We sell controllers for small vacuum lines, and customers want a matching gauge head for rough and medium vacuum.
Please design a passive Pirani vacuum gauge head, complete with its bridge, case, cable and plug; the controller supplies it.

1. Volume and price: 4,000 a year, at a works cost of no more than €50 with cable and plug.
2. Range: 0.01 to 100 mbar, in air, nitrogen and argon.
3. Surroundings: indoors, 0 to 40 °C. Over that span no reading in the range may shift by more than 15%.
4. Vacuum joint: ISO 2861 KF10 flange, 30 mm outside, recess 12.2 x 2.5 mm, back at 15°. Leave 16 mm behind the flange face free for the clamp, which passes necks of up to 18 mm.
5. Controller: five-pin DIN 41524 socket, 180°. Pin 1 is offset, 2 ground, 3 sense, 4 drive, 5 reference. It drives the bridge until sense and reference agree, with at most 5 V and 150 mA. The cable must reach 1.8 m.
6. Inner volume: at most 5 cm³, as some customers' chambers are small.
7. Tightness: helium leak below 1e-8 mbar l/s. The head must survive 2 bar absolute inside.
8. Cleanliness: no glue, solder, plating or rubber exposed to the vacuum, apart from the flange joint's own ring.
9. Size and mass: at most 130 mm long from the flange face, 45 mm wide and 35 mm high, without the free cable. At most 270 g with cable and plug.
10. Handling: only the flange holds the head. It must take a 100 N lean anywhere on the case, a 3 N m twist about the flange's axis and a 90 N pull along the cable, none of which may load the measuring element.
11. Adjustment: one setting at atmosphere and one at high vacuum, both reached from the same side with the case shut, by a 2.5 mm screwdriver, and closed against dust otherwise.

---

**What the brief comes down to**

The head is a hot wire in a small clean cell, hung from one flange. Three loads act on the case. A 100 N lean at its far end, 105 mm from the flange face, bends the tube. A 3 N m twist tries to turn the case on the tube, and a 90 N pull tries to draw it off. The case must pass all three to the tube without touching the cell's wires.

**Design decisions**

1. **A thin wire, because the controller's current is limited.** The filament is platinum-rhodium, 0.025 mm thick and 62 mm long. It has 24 ohm cold and 28.6 ohm at 130 °C. With 10 ohm in series, 3.3 V drives 3.3 / 38.6 = 85 mA and heats it with 0.085² x 28.6 = 0.21 W. A 0.05 mm wire has a quarter of the resistance, 7.2 ohm hot. The same heat then takes √(0.21 / 7.2) = 171 mA, above the 150 allowed.

2. **A V, with both ends at the rear.** A straight wire needs an insulated return from the open flange end. A V brings both welds to one feedthrough and halves the length to 31 mm. A phosphor bronze spring of 0.2 mm wire holds its point with about 0.05 N over 0.6 mm. Each leg grows by only 31 x 9e-6 x 110 = 0.03 mm when hot, so it stays taut.

3. **A post with a bead.** The spring sits on a nickel post of 1.59 mm that reaches 51 mm forward of the feedthrough. An alumina bead of 4.5 mm near its tip has 0.25 mm to the bore, so in a knock the bead touches first and the live post does not.

4. **A PTFE seal under permanent load.** Rubber and glue are ruled out. A glass-sealed feedthrough is tight, but it needs a weldable steel tube and a vacuum weld, which works against the €50. I press a PTFE base, 11.58 mm across, into an 11.5 mm bore, with the three wires in 1.55 mm holes. PTFE creeps, so two alumina discs shut it in and disc springs follow it. Nested pairs give 2 x 660 = 1320 N, or 1320 / 98 mm² = 13 MPa. Single springs would give half. Three pairs in series are pressed by 3 x 0.225 = 0.68 mm, which leaves travel for settling. An M14 x 1 gland loads them from the air side.

5. **An aluminium tube with a narrow bore.** A 9.8 mm bore gives a cell of 4.3 cm³. An 11 mm bore over the same 54.4 mm would already hold 5.2. I budget 240 g: 87 for the lead and links, 153 for the pieces. The tube takes 10.4 cm³ x 2.7 = 28 g; stainless steel would take 82 g, over half the pieces' share, and cut more slowly.

6. **A copper winding that feels the wall.** With the filament held at 130 °C, a wall going from 0 to 40 °C cuts the temperature difference from 130 to 90 K, or by 31%. That is twice the permitted shift. A 210 ohm copper winding on the tube therefore sits in the bridge and raises the filament's set temperature with the wall. It is on the air side, so its varnish and solder never meet the vacuum.

7. **The board beside the tube.** As a plain plate, 34 mm wide, the board would be 33 mm long. Behind the 82 mm tube, with 23 mm for the cable's grip and exit, that makes 138 mm, above the limit. A U-shaped board lies round the tube instead, in a case 85 mm long. Only slack wires join it to the cell.

8. **A case that holds the tube in three ways.**
   - Three cradles, 0.08 mm under size, clamp the tube when the screws close.
   - A rib in a groove takes the pull: 90 N / 47 mm² = 1.9 MPa.
   - Five fins per shell stand in keyways above and below. The twist puts 3000 / 14 / 5 = 43 N on each fin, about 25 MPa on its flank; ABS yields at about 40.
   
   The lean stresses the tube most at the groove: 100 x 76.3 / 205 mm³ = 37 MPa. Even trebled at the groove's sharp corners, that is 111 MPa, far below the 240 MPa yield of 6061-T6. In the case, the rear cradle carries it with 100 x 75.5 / 47.5 = 159 N, about 10 MPa, and the front screw holds the shells together against 59 N, only 1 MPa round its 7.8 mm of thread.

9. **Jaws moulded for the cable.** A screwed cable gland would hold too, but it is one more part to buy and fit. Three pairs of jaws squeeze the 6 mm jacket to a 4.6 mm gap. About 70 mm² at 4 MPa and a friction of 0.5 hold 140 N, an estimate. A soft bush only eases the bend.

10. **Funnels for the screwdriver.** Two 12-turn trimmers face upward. Under each 5 mm hole a funnel narrows to 3 mm and ends round the trimmer's screw, so the blade finds the slot unseen. Soft push-in caps close the holes.

**How each piece is made at 4,000 a year**

- Shells: moulded ABS in two-plate tools. Draft, ribs and grooves all follow the pull, so no slides are needed, which serves the price.
- Tube: turned from bar in two chuckings, then the keyways are milled.
- Base, follower, gland: turned and drilled; PTFE for the base, brass C360 for the others.
- Insulators and bead: alumina, dry pressed and fired, so their clearances allow for shrinkage.
- Pins, post, spring: cut, pinched or bent from wire.
- Bobbin: PBT-GF30 moulded over its two tags; the copper is wound on it and varnished. Caps and bush: moulded TPE.
- Board: 1.6 mm FR4, etched, routed and soldered. The bridge's fixed resistors are bought and not drawn.
- Grommet: cut from silicone tube. It stays on the air side.
- Bought: filament wire, disc springs, tags, trimmers, two 2.5 x 20 screws, cable and DIN plug.

**Putting it together**

1. Thread the bead on the post, push the spring up to it and spot weld the coil. Clean all vacuum pieces.
2. Press post and pins through base and insulators. Weld a link to each pin's tail, then the filament.
3. Wind the compensator, solder its ends and two links to the tags, measure it at 20 °C, and glue its bobbin on the tube.
4. Push the mount in from the rear; add follower, springs and gland. Screw in until the springs lie flat, then ease by a quarter turn. Test with helium and fit the grommet.
5. Thread bush and plug parts on the cable. Solder the cable to plug and board, then the cell and winding links to the board.
6. Lay everything in the lower shell, close the upper one and drive both screws.
7. Set both trimmers and push in the caps.

**Check against the brief**

1. Price: not costed; parts, tools and labour must be added up against the €50 before release. The PTFE seal, aluminium tube, slide-free moulds and moulded jaws serve it.
2. Range: to be tested in all three gases.
3. Temperature shift: missed for some heads. I estimate 9% with a nominal winding, but up to 40% at 100 mbar with one at the end of its tolerance. Sorting windings would cure it, at a cost. Before release, the permitted band round 210 ohm must be worked out and tried on heads at 0 and 40 °C, and only windings measured within it may be fitted. The model still lacks this band.
4. Joint: met. The case starts 20 mm behind the flange face, where the clamp needs 16, and the neck is 16 mm, where it passes 18.
5. Controller: met on plug, pins and reach (2.0 m). The drive is 3.3 V and 90 mA as set, and an estimated 4.5 V and 113 mA at the hot end of the trimmer, to be confirmed.
6. Volume: met, 4.3 cm³ of the 5 allowed.
7. Pressure: met. At 2 bar absolute, 0.1 MPa pushes on the base with 10 N, against 1320 N of spring load. Leak: to be tested, also after a sudden fall from 40 to 0 °C, which by my estimate leaves only 5 MPa between seal and bore. PTFE lets helium permeate slowly, so the test must be short.
8. Cleanliness: met. Only bare metal, alumina and PTFE face the vacuum.
9. Size: met, 115 mm over the bush (limit 130), 40 wide (45) and 30 high at the flange (35). Mass: met, an estimated 190 g within the 240 g budget and the limit of 270.
10. Lean and twist: met by the stresses above, and only slack links lead from the board to the cell's wires. Cable pull: to be tested, as the jaws' grip is an estimate.
11. Adjustment: met, both from above, through 3 mm throats under 5 mm holes for the 2.5 mm blade, with caps against dust.

Still open: the filament's behaviour under vibration is untested and must be tried on finished heads. Cleaning inside the bore or venting suddenly can break it, so the tube's mouth needs a bare metal screen, which isn't in the model yet.

Accepted trade-offs: the cable is unscreened to stay light and flexible. The case keeps out dust but does not seal.

design.py (build123d, millimetres) builds the pieces and their assembly, and ends with product, the parts list, where each made piece names the folder of its shop programs. Its other words: bodies: what moves as one, the first standing still; joins: how the copies of a body hold; joints: a tree, each at 0 in the pose drawn; after: joints that move first; holds_by: the pair that keeps a setting, or hand, or load; flexible: thin and springy; order: each copy with the way it comes from, and how far; show: about six seconds of the product at work; stands: false if it is held, hung or bolted down; mounted: what a wall, door or bench holds; comes_out: pulls right out; in_place: wound, tied or threaded where it sits; yearly: how many are made in a year; spec: the ratings, loads, sizes and flows of such a product; harnesses: wires and cables with their ends, holds and runs, cut to length; fills: oil, gas, sand, potting or vacuum in a vessel, not drawn.

FILE: design.py
"""Passive Pirani gauge head with a KF10 flange. y runs from the case's front to its rear; heights count from the tube's axis."""
from math import acos, cos, degrees, pi, radians, tan

from build123d import *


# Vacuum flange: ISO 2861 KF10
FLANGE_D, FLANGE_T, FLANGE_BACK = 30, 3, 15
RECESS_D, RECESS_H = 12.2, 2.5
AXIS_Z = FLANGE_D / 2

# Gauge tube, along its own z from the flange face
NECK_D, BORE_D, STAND_OUT, EDGE = 16, 9.8, 20, 0.2
NECK_START, NECK_R = FLANGE_T + (FLANGE_D - NECK_D) / 2 * tan(radians(FLANGE_BACK)), 0.8
STEP_D, STEP_H = 11, 0.6
CELL_L = 57.5  # holds 4.3 cm3
TUBE_L, SEAT_D, SEAT_L, SEAT_LEAD = 82, 11.5, 9, 30  # seat of the base and the angle of its lead-in
THREAD_D, THREAD_PITCH, THREAD_L = 14, 1, 8  # M14 x 1, for the gland
CHAMBER_D = THREAD_D - THREAD_PITCH
CHAMBER_START = CELL_L + SEAT_L + (CHAMBER_D - SEAT_D) / 2 / tan(radians(SEAT_LEAD))
GROOVE_D, GROOVE_W = 14, 1.6  # takes the front cradle
KEYWAY_W, KEYWAY_L, KEYWAY_Y, KEYWAY_FLOOR, KEYWAY_R = 5.3, 17, 27.5, 5.9, 1.6  # above and below, against a twist of 3 N m

# Feedthrough: a PTFE base, shut in between two insulators and kept at 13 MPa by disc springs on the air side
INSULATOR_D, INSULATOR_T, INSULATOR_HOLE, VENT_W, VENT_L, VENT_H = 11.35, 3, 1.75, 1, 2, 0.4
BASE_L, BASE_LEAD, SQUEEZE = 4, 0.3, 0.08
FOLLOWER_D, FOLLOWER_L, FOLLOWER_BORE, NOSE_D, NOSE_L = 12.8, 4, 8, 11, 1.5
DISC_D, DISC_BORE, DISC_T, DISC_CONE = 12.5, 6.2, 0.7, 0.3  # DIN 2093 A12.5, free
DISC_PAIRS, DISC_PRESSED = 3, 0.75  # nested pairs in series, pressed by this share of their cone: 1320 N over 0.68 mm
PAIR_H = 2 * DISC_T + DISC_CONE * (1 - DISC_PRESSED)
GLAND_L, GLAND_BORE, GLAND_LEAD, SPANNER_HOLE, SPANNER_DEPTH, SPANNER_R = 6, 4.8, 0.6, 2, 3, 4.5
GROMMET_D, GROMMET_BORE, GROMMET_L = 5, 2, 7  # stock silicone tube, which the gland's bore squeezes onto both links
SHOULDER_Y = CELL_L - STAND_OUT
BASE_Y = SHOULDER_Y + INSULATOR_T
FOLLOWER_Y = BASE_Y + BASE_L + INSULATOR_T
DISCS_Y = FOLLOWER_Y + FOLLOWER_L
GLAND_Y = DISCS_Y + DISC_PAIRS * PAIR_H
GROMMET_Y = GLAND_Y + GLAND_L / 2

# Cell
WIRE_D, WIRE_TIP = 25.4 / 16, 0.2  # nickel wire of 1/16 inch and its point
WIRE_HOLE, WIRE_CIRCLE_R = 1.55, 2.4
PIN_X, PIN_Z, POST_Z = WIRE_CIRCLE_R * cos(radians(30)), WIRE_CIRCLE_R / 2, -WIRE_CIRCLE_R
PIN_Y, PIN_L = SHOULDER_Y - 5, 18
BEAD_D, BEAD_L, BEAD_HOLE, BEAD_R, BEAD_Y = 4.5, 3, 1.7, 0.8, -10.5
PINCH_L, PINCH_W, PINCH_T, PINCH_RUN = 1.5, 1.96 * WIRE_D, 0.4 * WIRE_D, 1.2 * WIRE_D
POST_Y = BEAD_Y - PINCH_RUN * (PINCH_W - BEAD_HOLE) / (PINCH_W - WIRE_D) - PINCH_L  # the bead seats on the flare of the pinch
POST_L = FOLLOWER_Y - POST_Y
FILAMENT_D, WRAP_TURNS, WRAP_PITCH = 0.025, 4, 0.3
FILAMENT_Z = PIN_Z + (WIRE_D + FILAMENT_D) / 2
SPRING_D, SPRING_TURNS, SPRING_PITCH, SPRING_BEND, SPRING_PRELOAD = 0.2, 4, 0.25, 0.4, 11  # pulls with 0.05 N over 0.6 mm
SPRING_GRIP = 0.07  # wound small, so that the coil lies close for its weld
SPRING_R = (WIRE_D + SPRING_D - SPRING_GRIP) / 2
SPRING_Y = BEAD_Y + BEAD_L + SPRING_D / 2  # pushed up against the bead
SPRING_ROOT, SPRING_RUN, HOOK_REACH, HOOK_ANGLE = 1.2, 8, 1.2, 30
HOOK_Y = SPRING_Y + SPRING_TURNS * SPRING_PITCH + SPRING_RUN + HOOK_REACH - SPRING_BEND

# Compensator, on a bobbin with two tags
BOBBIN_Y, BOBBIN_BORE, BOBBIN_D, CHEEK_T, LUG_T, LUG_W, LUG_REACH = 13, 16.15, 19.6, 0.9, 2.6, 7, 12
COIL_L, COIL_ID, COIL_OD, COIL_WIRE = 3.4, 17.9, 18.9, 0.05
BOBBIN_L = CHEEK_T + COIL_L + LUG_T
TAG_D, TAG_L, TAG_DEPTH, TAG_PITCH = 1, 6, 2.8, 4
TAG_Y, TAG_TIP_X = BOBBIN_Y + BOBBIN_L - LUG_T / 2, TAG_DEPTH - LUG_REACH - TAG_L

# Shells; each is built open side up, with the seam at z = 0
CASE_W, CASE_L, SHELL_H, SIDE_DRAFT, CORNER_R = 40, 85, 12.5, 4, 0.4
FLUTE_W, FLUTE_DEPTH, FLUTE_START = 2, 0.5, 2.6
END_FLUTES, END_PITCH, SIDE_FLUTES, SIDE_PITCH = 6, 7, 11, 7.2
SCREWS, HEAD_RECESS_D, HEAD_RECESS_H = [(11.3, 9.5), (-7, 75.5)], 6.3, 2.3
TRIMMERS, ACCESS_D = [(12.5, 27), (-12.5, 40)], 5  # atmosphere, vacuum
GUIDE_D, GUIDE_L, GUIDE_WALL, GUIDE_GAP = 3, 1.5, 1, 0.5  # a funnel under each hole ends round the trimmer's screw
WALL, RIB_T, ROOT_R, DRAFT, PLAY = 2.3, 1.5, 0.5, 0.6, 0.2
FLOOR = WALL - SHELL_H
SKIRT_T, TONGUE_H, TONGUE_DRAFT = 0.95, 1.5, 2
GATE_LAND = 20  # over this width the rear wall keeps its full thickness up to the seam, for the gate
BOSS_D, CUP_D, CUP_H, CLEAR_D, PILOT_D, PILOT_H = 5.6, 9.2, 2, 2.8, 1.9, 10.8
FRONT_RIB_Y = SCREWS[0][1]
CRADLE_GRIP = 0.08  # the three cradles are this much under the tube, so that the screws clamp the case on it
KEYS, KEY_PITCH, KEY_LEAD = 5, 3, 0.3  # fins of each shell that stand in a keyway
KEY_RIB_Y, BOARD_RIB_Y = KEYWAY_Y + KEY_PITCH * (KEYS - 1) / 2, 57
PEG_D, PEG_HOLE, PEGS = 2.4, 2.7, [(-12.5, BOARD_RIB_Y), (12.5, BOARD_RIB_Y)]
SCREW_D, SCREW_L, SCREW_HEAD_D, SCREW_HEAD_H = 2.5, 20, 4.8, 2.1
CAP_D, CAP_RIM, CAP_H = 6.2, 0.4, 1
CAP_SHANK, CAP_GRIP, CAP_LEAD, CAP_BORE = 3.2, 0.2, 0.6, 3  # a soft hollow shank, larger than its hole

FILAMENT_OHMS, COIL_OHMS, BRIDGE_VOLTS = 28.6, 210, 3.3  # 62 mm of filament at 130 C; compensator at 20 C; drive at atmosphere

# Board: a U round the tube
BOARD_W, BOARD_T, BOARD_Z, BOARD_FRONT, BOARD_REAR = 34, 1.6, -5.6, 20.8, 72
BOARD_TOP, BOARD_PLAY = BOARD_Z + BOARD_T, 0.3
NOTCH_W, NOTCH_Y, BOARD_R = 15, TUBE_L - STAND_OUT + 1, 1
PAD_HOLE, PAD_PITCH, PADS_Y, CORES_X, LINKS_X = 0.9, 2.5, 65.4, 14.5, -13  # plated holes for conductors of 0.6 to 0.65; the rear rows lie square to their wires
CORE_PADS = [(CORES_X, PADS_Y - PAD_PITCH * n) for n in range(-2, 3)]
PIN_PADS, COIL_PADS = [(LINKS_X, PADS_Y + PAD_PITCH), (LINKS_X, PADS_Y)], [(x, 29.5) for x in (-11.8, -14.6)]
TRIMMER_L, TRIMMER_W, TRIMMER_H, TRIMMER_TURNS = 6.35, 4.32, 7.44, 12  # 1/4 inch multi-turn, type 3269W
ROTOR_D, ROTOR_H, ROTOR_AT = 1.78, 1.52, (2.17, -0.64)
TRIMMER_FEET, TRIMMER_ANGLES = [(-2.54, 2.4), (2.54, 2.4), (0, -2.4)], (90, -90)
TRIMMER_PLACES = [Pos(place) * Rot(Z=angle) * Pos(ROTOR_AT).inverse() for place, angle in zip(TRIMMERS, TRIMMER_ANGLES)]

# Lead, bush and plug (DIN 41524, five pins over 180 degrees)
LEAD_D, LEAD_L, LEAD_END_Y = 6, 2000, 70  # the jacket ends well past the jaws
JAWS, JAW_PITCH, JAW_FLAT, JAW_GAP, GRIP_W = 3, 3, 3.4, 4.6, 11  # each pair of jaws takes 22% off the lead's section; together they hold 140 N
JAWS_Y = 76.5  # close to the bush, which leaves cores and links room to turn behind the gland
BUSH_D, BUSH_NECK_D, BUSH_NECK_L, BUSH_FLANGE, BUSH_TAIL, BUSH_TIP_D = 11, 8.4, 2.7, 1.6, 10, 7.8
PLUG_D, PLUG_L, PLUG_FLUTES, PLUG_FLUTE_L, BARREL_D, BARREL_L = 16, 26.5, 24, 20.5, 13.2, 9
PLUG_PINS, PLUG_PIN_D, PLUG_PIN_CIRCLE = 5, 1.45, 7
SLEEVE_D, SLEEVE_TIP_D, SLEEVE_L = 10.5, 8, 18
PLUG_PLANE = Plane((126, 76.5, 40), z_dir=(0.82, -0.5, 0.28))
HANK = [
    (12, 127, 19), (39, 148, 27), (73, 153, 30), (102, 137, 21), (115, 105, 19), (109, 74, 33), (82, 61, 49), (49, 68, 45),
    (24, 86, 28), (8, 113, 11), (4, 147, 9), (20, 174, 22), (51, 174, 36), (76, 151, 38), (87, 118, 34), (87, 82, 36),
    (70, 54, 45), (37, 48, 49), (7, 66, 43), (-6, 97, 33), (-2, 131, 26), (15, 161, 21), (43, 181, 16), (78, 186, 10),
    (109, 171, 8), (126, 141, 11), (122, 107, 12), (99, 80, 15), (68, 67, 21), (33, 67, 29), (6, 88, 33), (1, 122, 33),
    (20, 150, 32), (53, 162, 32), (88, 156, 30), (116, 135, 26), (126, 102, 22), (111, 71, 24), (81, 58, 34), (47, 62, 42),
    (20, 83, 41), (8, 115, 32), (17, 146, 19), (44, 166, 9), (79, 172, 7), (110, 158, 6), (128, 128, 4), (126, 94, 10),
    (104, 69, 19), (71, 64, 28), (40, 80, 30), (19, 107, 21), (21, 139, 9), (49, 157, 6), (78, 144, 18), (92, 112, 27)]

# Wiring
BRIDGE_AMPS, COIL_AMPS, SIGNAL_AMPS = 0.09, 0.003, 0.001
CORE, LINK = "0.25 mm2", "AWG24 PTFE"  # the links' strands are nickel-plated for the pins, silver-plated for the tags
CORES = [  # pins 1 to 5 of plug and board alike
    ("OFFSET", "blue", SIGNAL_AMPS), ("GND", "black", BRIDGE_AMPS), ("SENSE", "yellow", SIGNAL_AMPS), ("DRIVE", "red", BRIDGE_AMPS), ("REF", "green", SIGNAL_AMPS)]
CORES_L, CORES_TURN_Y, CORES_RISE = 28, 64.6, 11  # bent by hand into a slack arch, clear of the gland and the upper shell
PIN_LINK_INSIDE, PIN_LINK_OUTSIDE, TAG_LINK_L, COIL_END_L = 7, 19, 18, 5  # free lengths; slack links are all that ties the board to the cell
WELD_LAP, GROMMET_GRIP = 2, 4

UP = (Align.CENTER, Align.CENTER, Align.MIN)


def make_gauge_tube():
    neck, rim, thread = NECK_D / 2, FLANGE_D / 2, THREAD_D / 2
    with BuildPart() as tube:
        with BuildSketch(Plane.XZ) as section:
            Polygon((RECESS_D / 2 + EDGE, 0), (rim - EDGE, 0), (rim, EDGE), (rim, FLANGE_T - EDGE),
                    (rim - EDGE, FLANGE_T + EDGE * tan(radians(FLANGE_BACK))), (neck, NECK_START), (neck, TUBE_L - EDGE), (neck - EDGE, TUBE_L),
                    (thread + EDGE, TUBE_L), (thread, TUBE_L - EDGE), (thread, TUBE_L - THREAD_L),
                    (CHAMBER_D / 2, TUBE_L - THREAD_L), (CHAMBER_D / 2, CHAMBER_START), (SEAT_D / 2, CELL_L + SEAT_L),
                    (SEAT_D / 2, CELL_L), (BORE_D / 2, CELL_L), (BORE_D / 2, RECESS_H + STEP_H),
                    (STEP_D / 2, RECESS_H + STEP_H), (STEP_D / 2, RECESS_H), (RECESS_D / 2, RECESS_H), (RECESS_D / 2, EDGE), align=None)
            fillet(section.vertices().sort_by_distance((neck, NECK_START))[0], NECK_R)
            with Locations((GROOVE_D / 2, STAND_OUT + FRONT_RIB_Y - GROOVE_W / 2)):
                Rectangle(neck, GROOVE_W, align=Align.MIN, mode=Mode.SUBTRACT)
        revolve(axis=Axis.Z)
        for side in (1, -1):
            with BuildSketch(Plane((0, side * KEYWAY_FLOOR, STAND_OUT + KEYWAY_Y), x_dir=(1, 0, 0), z_dir=(0, side, 0))):
                RectangleRounded(KEYWAY_W, KEYWAY_L, KEYWAY_R)
            extrude(amount=neck, mode=Mode.SUBTRACT)
    return tube.part


def wire_places():
    return PolarLocations(WIRE_CIRCLE_R, 3, start_angle=90)


def make_base():
    """Both pins and the post pass right through, so that they settle alike and shut in no air."""
    with BuildPart() as base:
        Cylinder((SEAT_D + SQUEEZE) / 2, BASE_L, align=UP)
        chamfer(base.edges().sort_by(Axis.Z)[0], BASE_LEAD)
        with wire_places():
            Hole(WIRE_HOLE / 2)
    return base.part


def make_insulator():
    """Its plain face backs the base; notches in the other vent its rim past the shoulder."""
    with BuildPart() as insulator:
        Cylinder(INSULATOR_D / 2, INSULATOR_T, align=UP)
        chamfer(insulator.edges().sort_by(Axis.Z)[0], EDGE)
        with wire_places():
            Hole(INSULATOR_HOLE / 2)
        with PolarLocations(BORE_D / 2, 3, start_angle=30):
            Box(VENT_L, VENT_W, VENT_H, align=UP, mode=Mode.SUBTRACT)
    return insulator.part


def make_follower():
    """It hands the springs' load to the rear insulator, and houses the pins' tails."""
    with BuildPart() as follower:
        Cylinder(NOSE_D / 2, NOSE_L, align=UP)
        with Locations((0, 0, NOSE_L)):
            Cylinder(FOLLOWER_D / 2, FOLLOWER_L - NOSE_L, align=UP)
        Hole(FOLLOWER_BORE / 2)
    return follower.part


def make_disc_spring():
    """As fitted."""
    cone = DISC_CONE * (1 - DISC_PRESSED)
    with BuildPart() as disc:
        with BuildSketch(Plane.XZ):
            Polygon((DISC_BORE / 2, cone), (DISC_D / 2, 0), (DISC_D / 2, DISC_T), (DISC_BORE / 2, cone + DISC_T), align=None)
        revolve(axis=Axis.Z)
    return disc.part


def make_gland():
    """It is greased, screwed in with a pin spanner until the springs lie flat, and eased by a quarter of a turn."""
    with BuildPart() as gland:
        Cylinder(THREAD_D / 2, GLAND_L, align=UP)
        Hole(GLAND_BORE / 2)
        for d, edge in ((THREAD_D, GLAND_LEAD), (GLAND_BORE, EDGE)):
            chamfer([rim for rim in gland.edges().filter_by(GeomType.CIRCLE) if abs(2 * rim.radius - d) < 0.01], edge)
        with Locations((-SPANNER_R, 0, GLAND_L), (SPANNER_R, 0, GLAND_L)):
            Hole(SPANNER_HOLE / 2, SPANNER_DEPTH)
    return gland.part


def make_grommet():
    """It keeps the links off the gland and the disc springs, and a pull on them off the welds."""
    with BuildPart() as grommet:
        Cylinder(GROMMET_D / 2, GROMMET_L)
        Hole(GROMMET_BORE / 2)
    return grommet.part


def make_pin():
    with BuildPart() as pin:
        Cylinder(WIRE_D / 2, PIN_L, align=UP)
        chamfer(pin.edges().filter_by(GeomType.CIRCLE), WIRE_TIP)
    return pin.part


def make_post():
    with BuildPart() as post:
        with BuildSketch():
            SlotOverall(PINCH_W, PINCH_T)
        extrude(amount=PINCH_L)
        with BuildSketch(Plane.XY.offset(PINCH_L)):
            SlotOverall(PINCH_W, PINCH_T)
        with BuildSketch(Plane.XY.offset(PINCH_L + PINCH_RUN)):
            Circle(WIRE_D / 2)
        loft()
        with Locations((0, 0, PINCH_L + PINCH_RUN)):
            Cylinder(WIRE_D / 2, POST_L - PINCH_L - PINCH_RUN, align=UP)
        chamfer(post.edges().sort_by(Axis.Z)[-1], WIRE_TIP)
    return post.part


def make_bead():
    with BuildPart() as bead:
        Cylinder(BEAD_D / 2, BEAD_L, align=UP)
        fillet(bead.edges().filter_by(GeomType.CIRCLE), BEAD_R)
        Hole(BEAD_HOLE / 2)
    return bead.part


def spring_leg():
    """From the coil it runs back along the post, then up to a hook that opens to the front, with its notch at the filament's height."""
    high, rise = FILAMENT_Z - POST_Z, HOOK_REACH * tan(radians(HOOK_ANGLE))
    corners = [(0, 0), (SPRING_ROOT * SPRING_PITCH / (2 * pi * SPRING_R), SPRING_ROOT), (SPRING_RUN, SPRING_ROOT),
               (SPRING_RUN, high - rise), (SPRING_RUN + HOOK_REACH, high), (SPRING_RUN, high + rise)]
    with BuildLine() as leg:
        FilletPolyline([(SPRING_R, SPRING_TURNS * SPRING_PITCH + y, z) for y, z in corners], radius=SPRING_BEND)
    return leg.wire()


def make_spring():
    with BuildPart() as spring:
        with BuildLine() as path:
            turns = Helix(SPRING_PITCH, SPRING_TURNS * SPRING_PITCH, SPRING_R, lefthand=True, mode=Mode.PRIVATE)
            add(Plane((0, 0, 0), x_dir=(1, 0, 0), z_dir=(0, 1, 0)) * turns)
            add(spring_leg())
        with BuildSketch(Plane(path.wire() @ 0, z_dir=path.wire() % 0)):
            Circle(SPRING_D / 2)
        sweep()
    return spring.part


def make_filament():
    """A V from the hook to both pins, with each end wrapped round its pin."""
    hook, wrap = Vector(SPRING_R, HOOK_Y), (SPRING_D + FILAMENT_D) / 2
    with BuildPart() as filament:
        with BuildLine() as path:
            for side in (-1, 1):
                turns = Helix(WRAP_PITCH, WRAP_TURNS * WRAP_PITCH, (WIRE_D + FILAMENT_D) / 2, lefthand=side < 0, mode=Mode.PRIVATE)
                turns = Plane((side * PIN_X, PIN_Y + 1, PIN_Z - FILAMENT_Z), x_dir=(0, 0, 1), z_dir=(0, 1, 0)) * turns
                landing = turns @ 0 - Vector(side * 0.2, 0.3)
                reach = landing - hook
                leg = Line(hook + wrap * reach.normalized().rotate(Axis.Z, -side * degrees(acos(wrap / reach.length))), landing)
                RadiusArc(leg @ 0, hook - Vector(0, wrap), side * wrap)
                Spline(landing, turns @ 0, tangents=(leg % 1, turns % 0))
                add(turns)
        with BuildSketch(Plane(path.wire() @ 0, z_dir=path.wire() % 0)):
            Circle(FILAMENT_D / 2)
        sweep()
    return filament.part


def bobbin_bore():
    return Cone(BOBBIN_BORE / 2, BOBBIN_BORE / 2 + BOBBIN_L * tan(radians(DRAFT)), BOBBIN_L, align=UP, mode=Mode.PRIVATE)


def tag_places():
    return [Location((TAG_DEPTH - LUG_REACH, y, BOBBIN_L - LUG_T / 2), (0, -90, 0)) for y in (-TAG_PITCH / 2, TAG_PITCH / 2)]


def make_bobbin():
    """It keeps the winding off the tube; the tags are moulded into a lug of its rear cheek."""
    with BuildPart() as bobbin:
        Cylinder(BOBBIN_D / 2, BOBBIN_L, align=UP)
        with Locations((0, 0, CHEEK_T)):
            Cylinder(BOBBIN_D / 2, COIL_L, align=UP, mode=Mode.SUBTRACT)
            Cylinder(COIL_ID / 2, COIL_L, align=UP)
        with Locations((0, 0, BOBBIN_L)):
            Box(LUG_REACH, LUG_W, LUG_T, align=(Align.MAX, Align.CENTER, Align.MAX))
        add(bobbin_bore(), mode=Mode.SUBTRACT)
        with Locations(*tag_places()):
            Cylinder(TAG_D / 2, TAG_DEPTH, align=UP, mode=Mode.SUBTRACT)
    return bobbin.part


def make_tag():
    with BuildPart() as tag:
        Cylinder(TAG_D / 2, TAG_L, align=UP)
    return tag.part


def make_compensator():
    with BuildPart() as coil:
        Cylinder(COIL_OD / 2, COIL_L, align=UP)
        Hole(COIL_ID / 2)
    return coil.part


def case_form(inset, depth):
    """The case's outline less an inset, drafted down from the seam."""
    with BuildPart() as form:
        with BuildSketch(Plane((0, CASE_L / 2, 0), x_dir=(1, 0, 0), z_dir=(0, 0, -1))):
            Rectangle(CASE_W - 2 * inset, CASE_L - 2 * inset)
        extrude(amount=depth, taper=SIDE_DRAFT)
    return form.part


def shell_outside():
    """One half of the case, solid, with its grip flutes."""
    flare = SHELL_H * tan(radians(DRAFT))
    with BuildPart() as body:
        add(case_form(0, SHELL_H))
        fillet(body.edges().group_by(Axis.Z)[1], CORNER_R)
        for turn, reach, count, pitch in ((0, CASE_L, END_FLUTES, END_PITCH), (90, CASE_W, SIDE_FLUTES, SIDE_PITCH)):
            for half_turn in (0, 180):
                wall = Pos(0, CASE_L / 2) * Rot(Z=turn + half_turn) * Pos(0, -reach / 2) * Rot(X=90 + SIDE_DRAFT)
                with BuildSketch(Plane(wall)):
                    with GridLocations(pitch, 0, count, 1):
                        Polygon((FLUTE_W / 2, -FLUTE_START), (-FLUTE_W / 2, -FLUTE_START), (-FLUTE_W / 2 - flare, -SHELL_H - 1), (FLUTE_W / 2 + flare, -SHELL_H - 1), align=None)
                extrude(amount=-FLUTE_DEPTH, mode=Mode.SUBTRACT)
    return body.part


def seat(d, y, length):
    """A half-round seat on the axis that opens upward."""
    with BuildPart() as room:
        with BuildSketch(Plane.XZ.offset(-y)):
            Circle(d / 2)
            Polygon((-d / 2, 0), (d / 2, 0), (d / 2 + 0.2, d / 2), (-d / 2 - 0.2, d / 2), align=None)
        extrude(amount=length / 2, both=True)
    return room.part


def rib(y, top, seat_d=0):
    """A cross rib from the floor up to top: tied to both walls, and clear of the tongue at the seam."""
    with BuildPart() as web:
        for span, z in ((CASE_W - 1.5 * WALL, min(top, -TONGUE_H - 1.5 * PLAY)), (BOARD_W, top)):
            with BuildSketch(Plane((0, y, FLOOR))):
                Rectangle(span, RIB_T)
            extrude(amount=z - FLOOR, taper=DRAFT)
        if seat_d:
            add(seat(seat_d, y, 2 * RIB_T), mode=Mode.SUBTRACT)
    return web.part


def lead_grip():
    """A row of jaws between two cheeks, on a cross rib; the jacket swells into the pockets between them."""
    length, mouth = (JAWS - 1) * JAW_PITCH + RIB_T, (LEAD_D + PLAY) / 2
    with BuildPart() as grip:
        with BuildSketch(Plane((0, JAWS_Y, FLOOR))):
            Rectangle(GRIP_W, length)
            with GridLocations(0, JAW_PITCH, 1, JAWS - 1):
                Rectangle(GRIP_W - 2 * RIB_T, JAW_PITCH - RIB_T, mode=Mode.SUBTRACT)
        extrude(amount=-FLOOR, taper=DRAFT)
        add(rib(JAWS_Y, 0))
        with BuildSketch(Plane.XZ.offset(-JAWS_Y)):
            Polygon((-mouth, 0), (-JAW_FLAT / 2, -JAW_GAP / 2), (JAW_FLAT / 2, -JAW_GAP / 2), (mouth, 0), align=None)
        extrude(amount=length, both=True, mode=Mode.SUBTRACT)
    return grip.part


def posts(places, d, bottom, top):
    with BuildPart() as drafted:
        with BuildSketch(Plane.XY.offset(bottom)):
            with Locations(*places):
                Circle(d / 2)
        extrude(amount=top - bottom, taper=DRAFT)
    return drafted.part


def cores(places, d, bottom, top):
    """Drafted holes that are d across at the bottom and widen upward."""
    with BuildPart() as pins:
        with Locations(*[(x, y, bottom) for x, y in places]):
            Cone(d / 2, d / 2 + (top - bottom) * tan(radians(DRAFT)), top - bottom, align=UP)
    return pins.part


def keys():
    with BuildPart() as fins:
        with BuildSketch(Plane((0, KEYWAY_Y, FLOOR))):
            with GridLocations(0, KEY_PITCH, 1, KEYS):
                Rectangle(KEYWAY_W - PLAY, RIB_T)
        extrude(amount=-FLOOR - KEYWAY_FLOOR - PLAY, taper=DRAFT)
        chamfer(fins.edges().group_by(Axis.Z)[-1].filter_by(Axis.Y), KEY_LEAD)
    return fins.part


def half_shell(*fittings):
    """A hollow half with the front cradle, the keys, the grip for the lead, and its own ribs and bosses"""
    fittings = rib(FRONT_RIB_Y, 0, GROOVE_D - CRADLE_GRIP) + [lead_grip(), *fittings] + keys()
    with BuildPart() as room:
        add(case_form(WALL, -FLOOR))
        add(fittings, mode=Mode.SUBTRACT)
        at_walls = [edge for edge in room.edges() if abs(edge.center().X) > BOARD_W / 2 and edge.bounding_box().size.Z > SHELL_H / 2]
        fillet(room.edges().group_by(Axis.Z)[0] + at_walls, ROOT_R)
    with BuildPart() as shell:
        add(shell_outside())
        add(room.part, mode=Mode.SUBTRACT)
        add(fittings)
    return shell.part


def end_seats():
    return [seat(NECK_D + PLAY, WALL / 2, 2.5 * WALL), seat(BUSH_NECK_D - PLAY, CASE_L - WALL / 2, 2.5 * WALL)]


def turned_over(places):
    return [(-x, y) for x, y in places]


def head_recesses():
    return posts(turned_over(SCREWS), HEAD_RECESS_D, -SHELL_H, HEAD_RECESS_H - SHELL_H)


def funnels(wall=0):
    """From the caps' seats down to the trimmers' screws: the bores, or with a wall the outsides."""
    mouth, throat, slope = ACCESS_D / 2 + wall, GUIDE_D / 2 + wall, tan(radians(DRAFT))
    tip = -BOARD_TOP - TRIMMER_H - GUIDE_GAP
    with BuildPart() as funnel:
        with BuildSketch(Plane.XZ):
            Polygon((0, -SHELL_H), (mouth, -SHELL_H), (mouth - CAP_SHANK * slope, CAP_SHANK - SHELL_H),
                    (throat + GUIDE_L * slope, tip - GUIDE_L), (throat, tip), (0, tip), align=None)
        revolve(axis=Axis.Z)
    return [Pos(place) * funnel.part for place in turned_over(TRIMMERS)]


def make_upper_shell():
    screws = turned_over(SCREWS)
    rebate = case_form(SKIRT_T, TONGUE_H + PLAY) - case_form(WALL + PLAY, SHELL_H)  # for the tongue
    rebate -= Pos(0, CASE_L) * Box(GATE_LAND, 3 * WALL, SHELL_H)
    with BuildPart() as shell:
        add(half_shell(*[rib(y, -BOARD_TOP - BOARD_PLAY, NECK_D - CRADLE_GRIP) for y in (KEY_RIB_Y, BOARD_RIB_Y)],  # cradles, which also keep the board down
                       posts(screws, CUP_D, FLOOR, FLOOR + CUP_H), posts(screws, BOSS_D, FLOOR, 0)))
        add(funnels(GUIDE_WALL))
        add([rebate, head_recesses(), cores(screws, CLEAR_D, FLOOR, 0), *funnels(), *end_seats()], mode=Mode.SUBTRACT)
    return shell.part


def make_lower_shell():
    with BuildPart() as shell:
        add(half_shell(*[rib(y, BOARD_Z, NECK_D - CRADLE_GRIP) for y in (KEY_RIB_Y, BOARD_RIB_Y)],  # cradles, which also carry the board
                       posts(SCREWS, BOSS_D, FLOOR, 0), posts(PEGS, PEG_D, FLOOR, BOARD_TOP)))
        with BuildSketch(Plane((0, CASE_L / 2, 0))):  # tongue
            Rectangle(CASE_W - 2 * (SKIRT_T + PLAY), CASE_L - 2 * (SKIRT_T + PLAY))
            Rectangle(CASE_W - 2 * WALL, CASE_L - 2 * WALL, mode=Mode.SUBTRACT)
            with Locations((0, CASE_L / 2)):
                Rectangle(GATE_LAND + 2 * PLAY, 3 * WALL, mode=Mode.SUBTRACT)
        extrude(amount=TONGUE_H, taper=TONGUE_DRAFT)
        add([cores(SCREWS, PILOT_D, -PILOT_H, 0), *end_seats()], mode=Mode.SUBTRACT)
    return shell.part


def make_cap():
    shank, bore, taper = (ACCESS_D + CAP_GRIP) / 2, CAP_BORE / 2, CAP_SHANK * tan(radians(DRAFT))
    with BuildPart() as cap:
        with BuildSketch(Plane.XZ):
            with BuildLine():
                Polyline((0, CAP_H), (0, 0), (bore, 0), (bore + PLAY / 2, -CAP_SHANK), (shank - CAP_LEAD / 2, -CAP_SHANK),
                         (shank - taper, CAP_LEAD - CAP_SHANK), (shank, 0), (CAP_D / 2, 0), (CAP_D / 2 - 0.05, CAP_RIM))
                TangentArc((0, CAP_H), (CAP_D / 2 - 0.05, CAP_RIM), tangent=(1, 0))
            make_face()
        revolve(axis=Axis.Z)
    return cap.part


def bush_bore():
    """It narrows toward the tail, where it hugs the lead."""
    return Pos(0, 0, -BUSH_NECK_L - BUSH_FLANGE) * Cone(LEAD_D / 2, LEAD_D / 2 - 0.15, BUSH_FLANGE + BUSH_NECK_L + BUSH_TAIL, align=UP, mode=Mode.PRIVATE)


def make_bush():
    flange, neck = BUSH_D / 2, BUSH_NECK_D / 2
    front = -BUSH_NECK_L - BUSH_FLANGE
    with BuildPart() as bush:
        with BuildSketch(Plane.XZ):
            Polygon((0, front), (flange, front), (flange, -BUSH_NECK_L), (neck, -BUSH_NECK_L), (neck, 0), (flange, 0), (flange, BUSH_FLANGE),
                    (flange - 0.8, BUSH_FLANGE + 0.8), (BUSH_TIP_D / 2, BUSH_TAIL), (0, BUSH_TAIL), align=None)
        revolve(axis=Axis.Z)
        add(bush_bore(), mode=Mode.SUBTRACT)
    return bush.part


def board_outline():
    with BuildSketch() as outline:
        with Locations((0, BOARD_FRONT)):
            Rectangle(BOARD_W, BOARD_REAR - BOARD_FRONT, align=(Align.CENTER, Align.MIN))
            Rectangle(NOTCH_W, NOTCH_Y - BOARD_FRONT, align=(Align.CENTER, Align.MIN), mode=Mode.SUBTRACT)
        fillet(outline.vertices(), BOARD_R)
    return outline.sketch


def make_board():
    with BuildPart() as board:
        extrude(board_outline(), BOARD_T)
        for places, d in ((PEGS, PEG_HOLE), (PIN_PADS + COIL_PADS + CORE_PADS, PAD_HOLE)):
            with Locations(*places):
                Hole(d / 2)
    return board.part


def make_trimmer():
    with BuildPart() as trimmer:
        Box(TRIMMER_L, TRIMMER_W, TRIMMER_H, align=UP)
        with Locations(*TRIMMER_FEET):
            Box(0.5, 2, 0.4, align=UP)
    return trimmer.part


def make_trimmer_rotor():
    with BuildPart() as rotor:
        Cylinder(ROTOR_D / 2, ROTOR_H, align=UP)
        with Locations((0, 0, ROTOR_H)):
            Box(ROTOR_D, 0.5, 1, mode=Mode.SUBTRACT)
    return rotor.part


def make_screw():
    with BuildPart() as screw:
        Cylinder(SCREW_HEAD_D / 2, SCREW_HEAD_H, align=UP)
        fillet(screw.edges().sort_by(Axis.Z)[-1], 1.1)
        with Locations((0, 0, -SCREW_L)):
            Cone(0.25, SCREW_D / 2, 2, align=UP)
        with Locations((0, 0, 2 - SCREW_L)):
            Cylinder(SCREW_D / 2, SCREW_L - 2, align=UP)
        with BuildSketch(Plane.XY.offset(SCREW_HEAD_H)):  # ISO 10664 socket, size 8
            Circle(1.2)
            with PolarLocations(1.3, 6):
                Circle(0.44, mode=Mode.SUBTRACT)
        extrude(amount=-1.1, mode=Mode.SUBTRACT)
    return screw.part


def make_plug():
    with BuildPart() as plug:
        Cylinder(PLUG_D / 2, PLUG_L, align=UP)
        chamfer(plug.edges().sort_by(Axis.Z)[0], 2)
        Hole(LEAD_D / 2, PLUG_L / 2)
        with PolarLocations(PLUG_D / 2 + 0.3, PLUG_FLUTES):
            Cylinder(0.8, PLUG_FLUTE_L, align=UP, mode=Mode.SUBTRACT)
        with BuildSketch(Plane.XY.offset(PLUG_L)):
            Circle(BARREL_D / 2)
            Circle(BARREL_D / 2 - 0.5, mode=Mode.SUBTRACT)
        extrude(amount=BARREL_L)
        with BuildSketch(Plane.XY.offset(PLUG_L)):  # pins and key
            with PolarLocations(PLUG_PIN_CIRCLE / 2, PLUG_PINS, angular_range=180, endpoint=True):
                Circle(PLUG_PIN_D / 2)
            with Locations((0, 1 - BARREL_D / 2)):
                Rectangle(2.2, 1.4)
        extrude(amount=BARREL_L - 1.5)
    return plug.part


def make_plug_sleeve():
    with BuildPart() as sleeve:
        with Locations((0, 0, -SLEEVE_L)):
            Cone(SLEEVE_TIP_D / 2, SLEEVE_D / 2, SLEEVE_L, align=UP)
        Hole(LEAD_D / 2)
    return sleeve.part


def at(x, y, z):
    return [x, y, AXIS_Z + z]


def along_axis(y, z=0, x=0):
    """Lays a piece's z along the tube, with its y pointing down."""
    return Location(at(x, y, z), (-90, 0, 0))


def disc_place(n):
    """The disc springs count from the follower; every other pair is turned over."""
    pair, second = divmod(n, 2)
    y = DISCS_Y + pair * PAIR_H + second * DISC_T
    return along_axis(y + PAIR_H - DISC_T) * Rot(Y=180) if pair % 2 else along_axis(y)

if __name__ == "__main__":
    pin, screw, cap, trimmer, rotor = make_pin(), make_screw(), make_cap(), make_trimmer(), make_trimmer_rotor()
    insulator, disc, tag = make_insulator(), make_disc_spring(), make_tag()
    assembly = Compound(children=[
        Location(at(0, 0, 0)) * make_lower_shell(),  # Lower shell-1
        Location(at(0, 0, 0), (0, 180, 0)) * make_upper_shell(),  # Upper shell-1
        along_axis(-STAND_OUT) * make_gauge_tube(),  # Gauge tube-1
        along_axis(SHOULDER_Y) * insulator,  # Insulator-1
        along_axis(BASE_Y) * make_base(),  # Base-1
        along_axis(FOLLOWER_Y) * Rot(Y=180) * insulator,  # Insulator-2
        along_axis(FOLLOWER_Y) * make_follower(),  # Follower-1
        *[disc_place(n) * disc for n in range(2 * DISC_PAIRS)],  # Disc spring
        along_axis(GLAND_Y) * make_gland(),  # Gland-1
        along_axis(GROMMET_Y) * make_grommet(),  # Grommet-1
        *[along_axis(PIN_Y, PIN_Z, x) * pin for x in (-PIN_X, PIN_X)],  # Pin
        along_axis(POST_Y, POST_Z) * make_post(),  # Post-1
        along_axis(BEAD_Y, POST_Z) * make_bead(),  # Bead-1
        Location(at(0, SPRING_Y, POST_Z)) * make_spring(),  # Spring-1
        Location(at(0, 0, FILAMENT_Z)) * make_filament(),  # Filament-1
        along_axis(BOBBIN_Y) * make_bobbin(),  # Bobbin-1
        *[along_axis(BOBBIN_Y) * place * tag for place in tag_places()],  # Tag
        along_axis(BOBBIN_Y + CHEEK_T) * make_compensator(),  # Compensator-1
        Location(at(0, 0, BOARD_Z)) * make_board(),  # Board-1
        *[Location(at(0, 0, BOARD_TOP)) * place * trimmer for place in TRIMMER_PLACES],  # Trimmer
        *[Location(at(x, y, BOARD_TOP + TRIMMER_H)) * rotor for x, y in TRIMMERS],  # Trimmer rotor
        *[Location(at(x, y, SHELL_H)) * cap for x, y in TRIMMERS],  # Cap
        *[Location(at(x, y, SHELL_H - HEAD_RECESS_H)) * screw for x, y in SCREWS],  # Screw
        along_axis(CASE_L) * make_bush(),  # Bush-1
        PLUG_PLANE.location * make_plug(),  # Plug-1
        PLUG_PLANE.location * make_plug_sleeve(),  # Plug sleeve-1
    ])

X, Y, Z, LEFT, FRONT, DOWN = [1, 0, 0], [0, 1, 0], [0, 0, 1], [-1, 0, 0], [0, -1, 0], [0, 0, -1]
SETTINGS = ["atmosphere", "vacuum"]
TRIMMER = f"cermet trimmer 1/4 inch, {TRIMMER_TURNS} turns, 0.25 W"

BUSH_TIP, PLUG_TAIL = Vector(at(0, CASE_L + BUSH_TAIL, 0)), PLUG_PLANE.from_local_coords((0, 0, -SLEEVE_L))
PIN_SIDES, TAG_HEIGHTS = {1: -PIN_X, 2: PIN_X}, {1: TAG_PITCH / 2, 2: -TAG_PITCH / 2}
hank = Spline(BUSH_TIP, *HANK, PLUG_TAIL, tangents=(Vector(Y), PLUG_PLANE.z_dir), tangent_scalars=(1, 1))
coils = [[round(v, 1) for v in hank @ (mm / LEAD_L)] for mm in range(2 * LEAD_D, LEAD_L - LEAD_D, 2 * LEAD_D)]

lead = {  # its cores are soldered in the plug's cups, and the plug's own clamp is closed on the jacket
    "name": "Lead", "after": "Plug-1",
    "ends": {"plug": {"on": "Plug-1", "drawn": "Plug-1", "by": f"DIN {PLUG_PINS}", "at": PLUG_TAIL, "out": -PLUG_PLANE.z_dir, "amps": 2, "mm2": 0.5},
             "jacket": {"by": "strip", "at": at(0, LEAD_END_Y, 0), "along": FRONT},
             "board": {"board": "Board-1", "ref": "J1"}},
    "holds": {"jaws": {"by": "Lower shell-1", "at": at(0, JAWS_Y, 0), "along": Y, "after": "Upper shell-1"},
              "bush": {"by": "Bush-1", "at": BUSH_TIP, "along": Y}},
    "runs": [{"via": ["jacket", CORES_L, at(0, CORES_TURN_Y, 0), at(CORES_X, PADS_Y, CORES_RISE), "board"], "dressed": True},
             {"via": ["jacket", JAWS_Y - LEAD_END_Y, "jaws", BUSH_TIP.Y - JAWS_Y, "bush", LEAD_L, *coils, "plug"], "dressed": True}],
    "cables": [{"kind": f"{len(CORES)}x{CORE} PVC cable", "d": LEAD_D, "from": "plug", "to": "jacket",
                "cores": [[net, str(n), str(n), colour, amps] for n, (net, colour, amps) in enumerate(CORES, 1)]}],
    "wires": [[net, f"jacket.{n}", f"board.{n}", f"{CORE} {colour}", amps] for n, (net, colour, amps) in enumerate(CORES, 1)]}

filament_links = {  # each is lapped under a pin's tail, where the spot welder reaches it from above and below
    "name": "Filament links", "after": "Pin-2",
    "ends": {**{f"pin{n}": {"on": f"Pin-{n}", "by": "weld", "at": at(x, PIN_Y + PIN_L - WELD_LAP / 2, PIN_Z - WIRE_D / 2), "out": Y} for n, x in PIN_SIDES.items()},
             "board": {"board": "Board-1", "ref": "R6", "after": "@cell"}},
    "holds": {name: {"by": "Grommet-1", "at": at(0, GROMMET_Y + side * GROMMET_GRIP / 2, 0), "along": Y, "after": "Grommet-1"}
              for name, side in (("grommet_in", -1), ("grommet_out", 1))},
    "runs": [*[[f"pin{n}", PIN_LINK_INSIDE, "grommet_in"] for n in PIN_SIDES], ["grommet_in", GROMMET_GRIP, "grommet_out", PIN_LINK_OUTSIDE, "board"]],
    "wires": [["GND", "pin1.1", "board.1", f"{LINK} black", BRIDGE_AMPS], ["SENSE", "pin2.1", "board.2", f"{LINK} yellow", BRIDGE_AMPS]]}

compensator_links = {  # hooked round the tags' tips, clear of the winding's ends
    "name": "Compensator links", "after": "Compensator-1",
    "ends": {**{f"tag{n}": {"on": f"Tag-{n}", "by": "solder", "at": at(TAG_TIP_X + TAG_D, TAG_Y + TAG_D / 2, z), "out": [0, 1, 1]} for n, z in TAG_HEIGHTS.items()},
             "board": {"board": "Board-1", "ref": "R5", "after": "@cell"}},
    "runs": [[f"tag{n}", TAG_LINK_L, "board"] for n in TAG_HEIGHTS],
    "wires": [["COIL", "tag1.1", "board.1", f"{LINK} white", COIL_AMPS], ["GND", "tag2.1", "board.2", f"{LINK} black", COIL_AMPS]]}

winding_ends = [{  # the winding's own wire, left slack, then wrapped and soldered at the root of each tag
    "name": f"Winding {end}", "after": "Compensator-1",
    "ends": {"coil": {"on": "Compensator-1", "by": "lead", "at": at(EDGE - COIL_OD / 2, BOBBIN_Y + CHEEK_T + COIL_L / 4, TAG_HEIGHTS[n]), "out": LEFT},
             "tag": {"on": f"Tag-{n}", "by": "solder", "at": at(-LUG_REACH - TAG_D / 2, TAG_Y - TAG_D / 2, TAG_HEIGHTS[n]), "out": FRONT}},
    "runs": [["coil", COIL_END_L, "tag"]],
    "wires": [[net, "coil.1", "tag.1", "AWG44 enamelled brown", COIL_AMPS]]} for n, end, net in ((1, "finish", "COIL"), (2, "start", "GND"))]

product = {
    "name": "Pirani vacuum gauge head, KF10",
    "yearly": 4000,
    "pieces": {
        "Lower shell": {"folder": "lower_shell", "material": "ABS", "finish": "#c42b27 plastic"},
        "Upper shell": {"folder": "upper_shell", "material": "ABS", "finish": "#c42b27 plastic"},
        "Gauge tube": {"folder": "gauge_tube", "material": "aluminium 6061-T6", "finish": "aluminium",
                       "threads": [{"male": False, "d": THREAD_D, "pitch": THREAD_PITCH, "from": [0, 0, TUBE_L - THREAD_L], "to": [0, 0, TUBE_L]}]},
        "Base": {"folder": "base", "material": "PTFE", "finish": "white plastic"},
        "Insulator": {"folder": "insulator", "material": "ceramic Al2O3", "finish": "white ceramic"},
        "Follower": {"folder": "follower", "material": "brass C360", "finish": "brass"},
        "Gland": {"folder": "gland", "material": "brass C360", "finish": "brass",
                  "threads": [{"male": True, "d": THREAD_D, "pitch": THREAD_PITCH, "from": [0, 0, 0], "to": [0, 0, GLAND_L]}]},
        "Grommet": {"folder": "grommet", "material": "silicone", "finish": "white rubber"},
        "Pin": {"folder": "pin", "material": "nickel alloy 200", "finish": "nickel"},
        "Post": {"folder": "post", "material": "nickel alloy 200", "finish": "nickel"},
        "Bead": {"folder": "bead", "material": "ceramic Al2O3", "finish": "white ceramic"},
        "Spring": {"folder": "spring", "material": "phosphor bronze", "finish": "bronze", "flexible": True},
        "Bobbin": {"folder": "bobbin", "material": "PBT-GF30", "finish": "black plastic"},
        "Compensator": {"folder": "compensator", "material": "copper winding", "finish": "copper"},
        "Board": {"folder": "board", "material": "FR4", "finish": "green plastic"},
        "Cap": {"folder": "cap", "material": "TPE", "finish": "black plastic"},
        "Bush": {"folder": "bush", "material": "TPE", "finish": "black rubber"},
        "Filament": {"bought": "platinum-rhodium 90/10 wire 0.025, 24 ohm, 0.3 W", "material": "platinum-rhodium", "finish": "steel", "flexible": True},
        "Disc spring": {"bought": f"disc spring DIN 2093 A{DISC_D}, {DISC_D} x {DISC_BORE} x {DISC_T}, 660 N", "material": "spring steel", "finish": "blackened steel"},
        "Tag": {"bought": f"coil terminal pin {TAG_D} x {TAG_L}, tinned", "material": "brass", "finish": "tin"},
        "Trimmer": {"bought": TRIMMER, "finish": "blue plastic", "grams": 0.4},
        "Trimmer rotor": {"bought": TRIMMER, "finish": "brass", "grams": 0.03},
        "Screw": {"bought": f"TAPPING {SCREW_D}x{SCREW_L}", "finish": "zinc steel"},  # thread-forming for plastics, with a hexalobular pan head
        "Plug": {"bought": "DIN 41524 plug, 5 pins, metal shell", "material": "brass", "finish": "nickel", "grams": 16},
        "Plug sleeve": {"bought": "DIN 41524 plug, 5 pins, metal shell", "material": "rubber", "finish": "black rubber", "grams": 1},
    },
    "bodies": {"head": [], **{f"{name} cap": [f"Cap-{n}"] for n, name in enumerate(SETTINGS, 1)},
               **{f"{name} rotor": [f"Trimmer rotor-{n}"] for n, name in enumerate(SETTINGS, 1)}},
    "joins": [
        ["Base-1", "Gauge tube-1", "press"], ["Grommet-1", "Gland-1", "press"],
        *[[wire, "Base-1", "press"] for wire in ("Pin-1", "Pin-2", "Post-1")],
        ["Spring-1", "Post-1", "press"], ["Spring-1", "Post-1", "weld"], ["Filament-1", "Pin-1", "weld"], ["Filament-1", "Pin-2", "weld"],  # spot welds
        ["Compensator-1", "Bobbin-1", "glue"],  # wound tight and varnished
        ["Bobbin-1", "Gauge tube-1", "glue"],  # with heat-conducting epoxy
        ["Bobbin-1", "Tag-1", "overmould"], ["Bobbin-1", "Tag-2", "overmould"],
        ["Trimmer-1", "Board-1", "solder"], ["Trimmer-2", "Board-1", "solder"],
    ],
    "joints": [joint for n, (name, (x, y)) in enumerate(zip(SETTINGS, TRIMMERS), 1) for joint in (
        {"name": f"{name} cap", "type": "slide", "on": "head", "moves": f"{name} cap", "at": at(x, y, SHELL_H), "axis": Z,
         "range": [0, 12], "comes_out": True, "holds_by": [f"Cap-{n}", "Upper shell-1"]},  # it is pulled out and laid aside
        {"name": f"set {name}", "type": "hinge", "on": "head", "moves": f"{name} rotor", "at": at(x, y, BOARD_TOP + TRIMMER_H), "axis": Z,
         "range": [-180 * TRIMMER_TURNS, 180 * TRIMMER_TURNS], "after": {f"{name} cap": 12}, "holds_by": [f"Trimmer rotor-{n}", f"Trimmer-{n}"]})],
    "harnesses": [lead, filament_links, compensator_links, *winding_ends],
    "order": [
        {"group": "mount", "steps": [
            {"put": ["Post-1"]},
            {"put": ["Bead-1"], "from": Y, "travel": POST_L},
            {"put": ["Spring-1"], "from": Y, "travel": POST_L},
            *[{"put": [copy], "from": Y, "travel": 12} for copy in ("Insulator-1", "Base-1", "Insulator-2")],
            {"put": ["Pin-1", "Pin-2"], "from": Y, "travel": 20},
            {"put": ["Filament-1"], "in_place": "threaded"}]},
        {"group": "bridge", "steps": [
            {"put": ["Board-1"]},
            {"put": ["Trimmer-1", "Trimmer rotor-1"], "from": Z, "travel": 10},
            {"put": ["Trimmer-2", "Trimmer rotor-2"], "from": Z, "travel": 10}]},
        {"group": "coil", "steps": [
            {"put": ["Tag-1", "Tag-2"]},
            {"put": ["Bobbin-1"], "from": X, "travel": 5},
            {"put": ["Compensator-1"], "in_place": "wound"}]},
        {"group": "cell", "steps": [
            {"put": ["Gauge tube-1"]},
            {"put": ["@coil"], "from": Y, "travel": 55},
            {"put": ["@mount"], "from": Y, "travel": 80},
            {"put": ["Follower-1"], "from": Y, "travel": 20},
            *[{"put": [f"Disc spring-{n + 1}"], "from": Y, "travel": 15} for n in range(2 * DISC_PAIRS)],
            {"put": ["Gland-1"], "from": Y, "travel": 10},
            {"put": ["Grommet-1"], "from": Y, "travel": 10}]},
        {"group": "wired", "steps": [  # in a jig that leaves the board's underside free for the iron
            {"put": ["@bridge"]},
            {"put": ["Bush-1"], "from": Z, "travel": 15},
            {"put": ["Plug-1", "Plug sleeve-1"], "from": PLUG_PLANE.z_dir, "travel": 35},
            {"put": ["@cell"], "from": Z, "travel": 30}]},
        {"put": ["Lower shell-1"]},
        {"put": ["@wired"], "from": Z, "travel": 30},
        {"put": ["Upper shell-1"], "from": Z, "travel": 25},
        {"put": ["Screw-1", "Screw-2"], "from": Z, "travel": 20},
        {"put": ["Cap-1", "Cap-2"], "from": Z, "travel": 8},
    ],
    "show": [
        {"move": {"atmosphere cap": 12, "vacuum cap": 12}, "seconds": 1},
        {"move": {"set atmosphere": 540}, "seconds": 1}, {"move": {"set atmosphere": 400}, "seconds": 1},
        {"move": {"set vacuum": -540}, "seconds": 1}, {"move": {"set vacuum": -400}, "seconds": 1},
        {"move": {"atmosphere cap": 0, "vacuum cap": 0}, "seconds": 1},
    ],
    "fills": [{"in": "Gauge tube-1", "of": "vacuum", "litres": 0.0043}],  # only while the flange is clamped to a pumped line
    "stands": False,
    "mounted": ["Gauge tube-1"],
    "spec": {
        "mates": [["Gauge tube-1", "KF10 flange", at(0, -STAND_OUT, 0), FRONT]],
        "vacuum": ["Gauge tube-1"], "mbar": 0.001, "bar": 2, "range_c": [0, 40],  # 2 bar is absolute
        "volts": BRIDGE_VOLTS, "watts": 0.3,  # at atmosphere: the controller lowers the drive as the pressure falls
        "grams": 240 - 87,
        "wetted": ["Gauge tube-1", "Insulator-1", "Base-1", "Pin-1", "Pin-2", "Post-1", "Bead-1", "Spring-1", "Filament-1"],
        "meets": ["air", "N2", "Ar"], "hot": {"Filament-1": 130},
        "flows": [{"of": "air", "bar": 1, "in": at(0, 1 - STAND_OUT, 0), "out": at(0, SHOULDER_Y - 2, 0), "bore": 4}],  # a dead end, into which gas only spreads
        "loads": [{"in": "Gauge tube-1", "bar": 2},
                  {"on": "Upper shell-1", "newtons": 100, "way": DOWN, "at": at(0, JAWS_Y, SHELL_H)},  # a hand leans on the case
                  {"on": "Lower shell-1", "newtons": 90, "way": Y, "at": at(0, JAWS_Y, -JAW_GAP / 2)}],  # a tug on the lead
    },
}
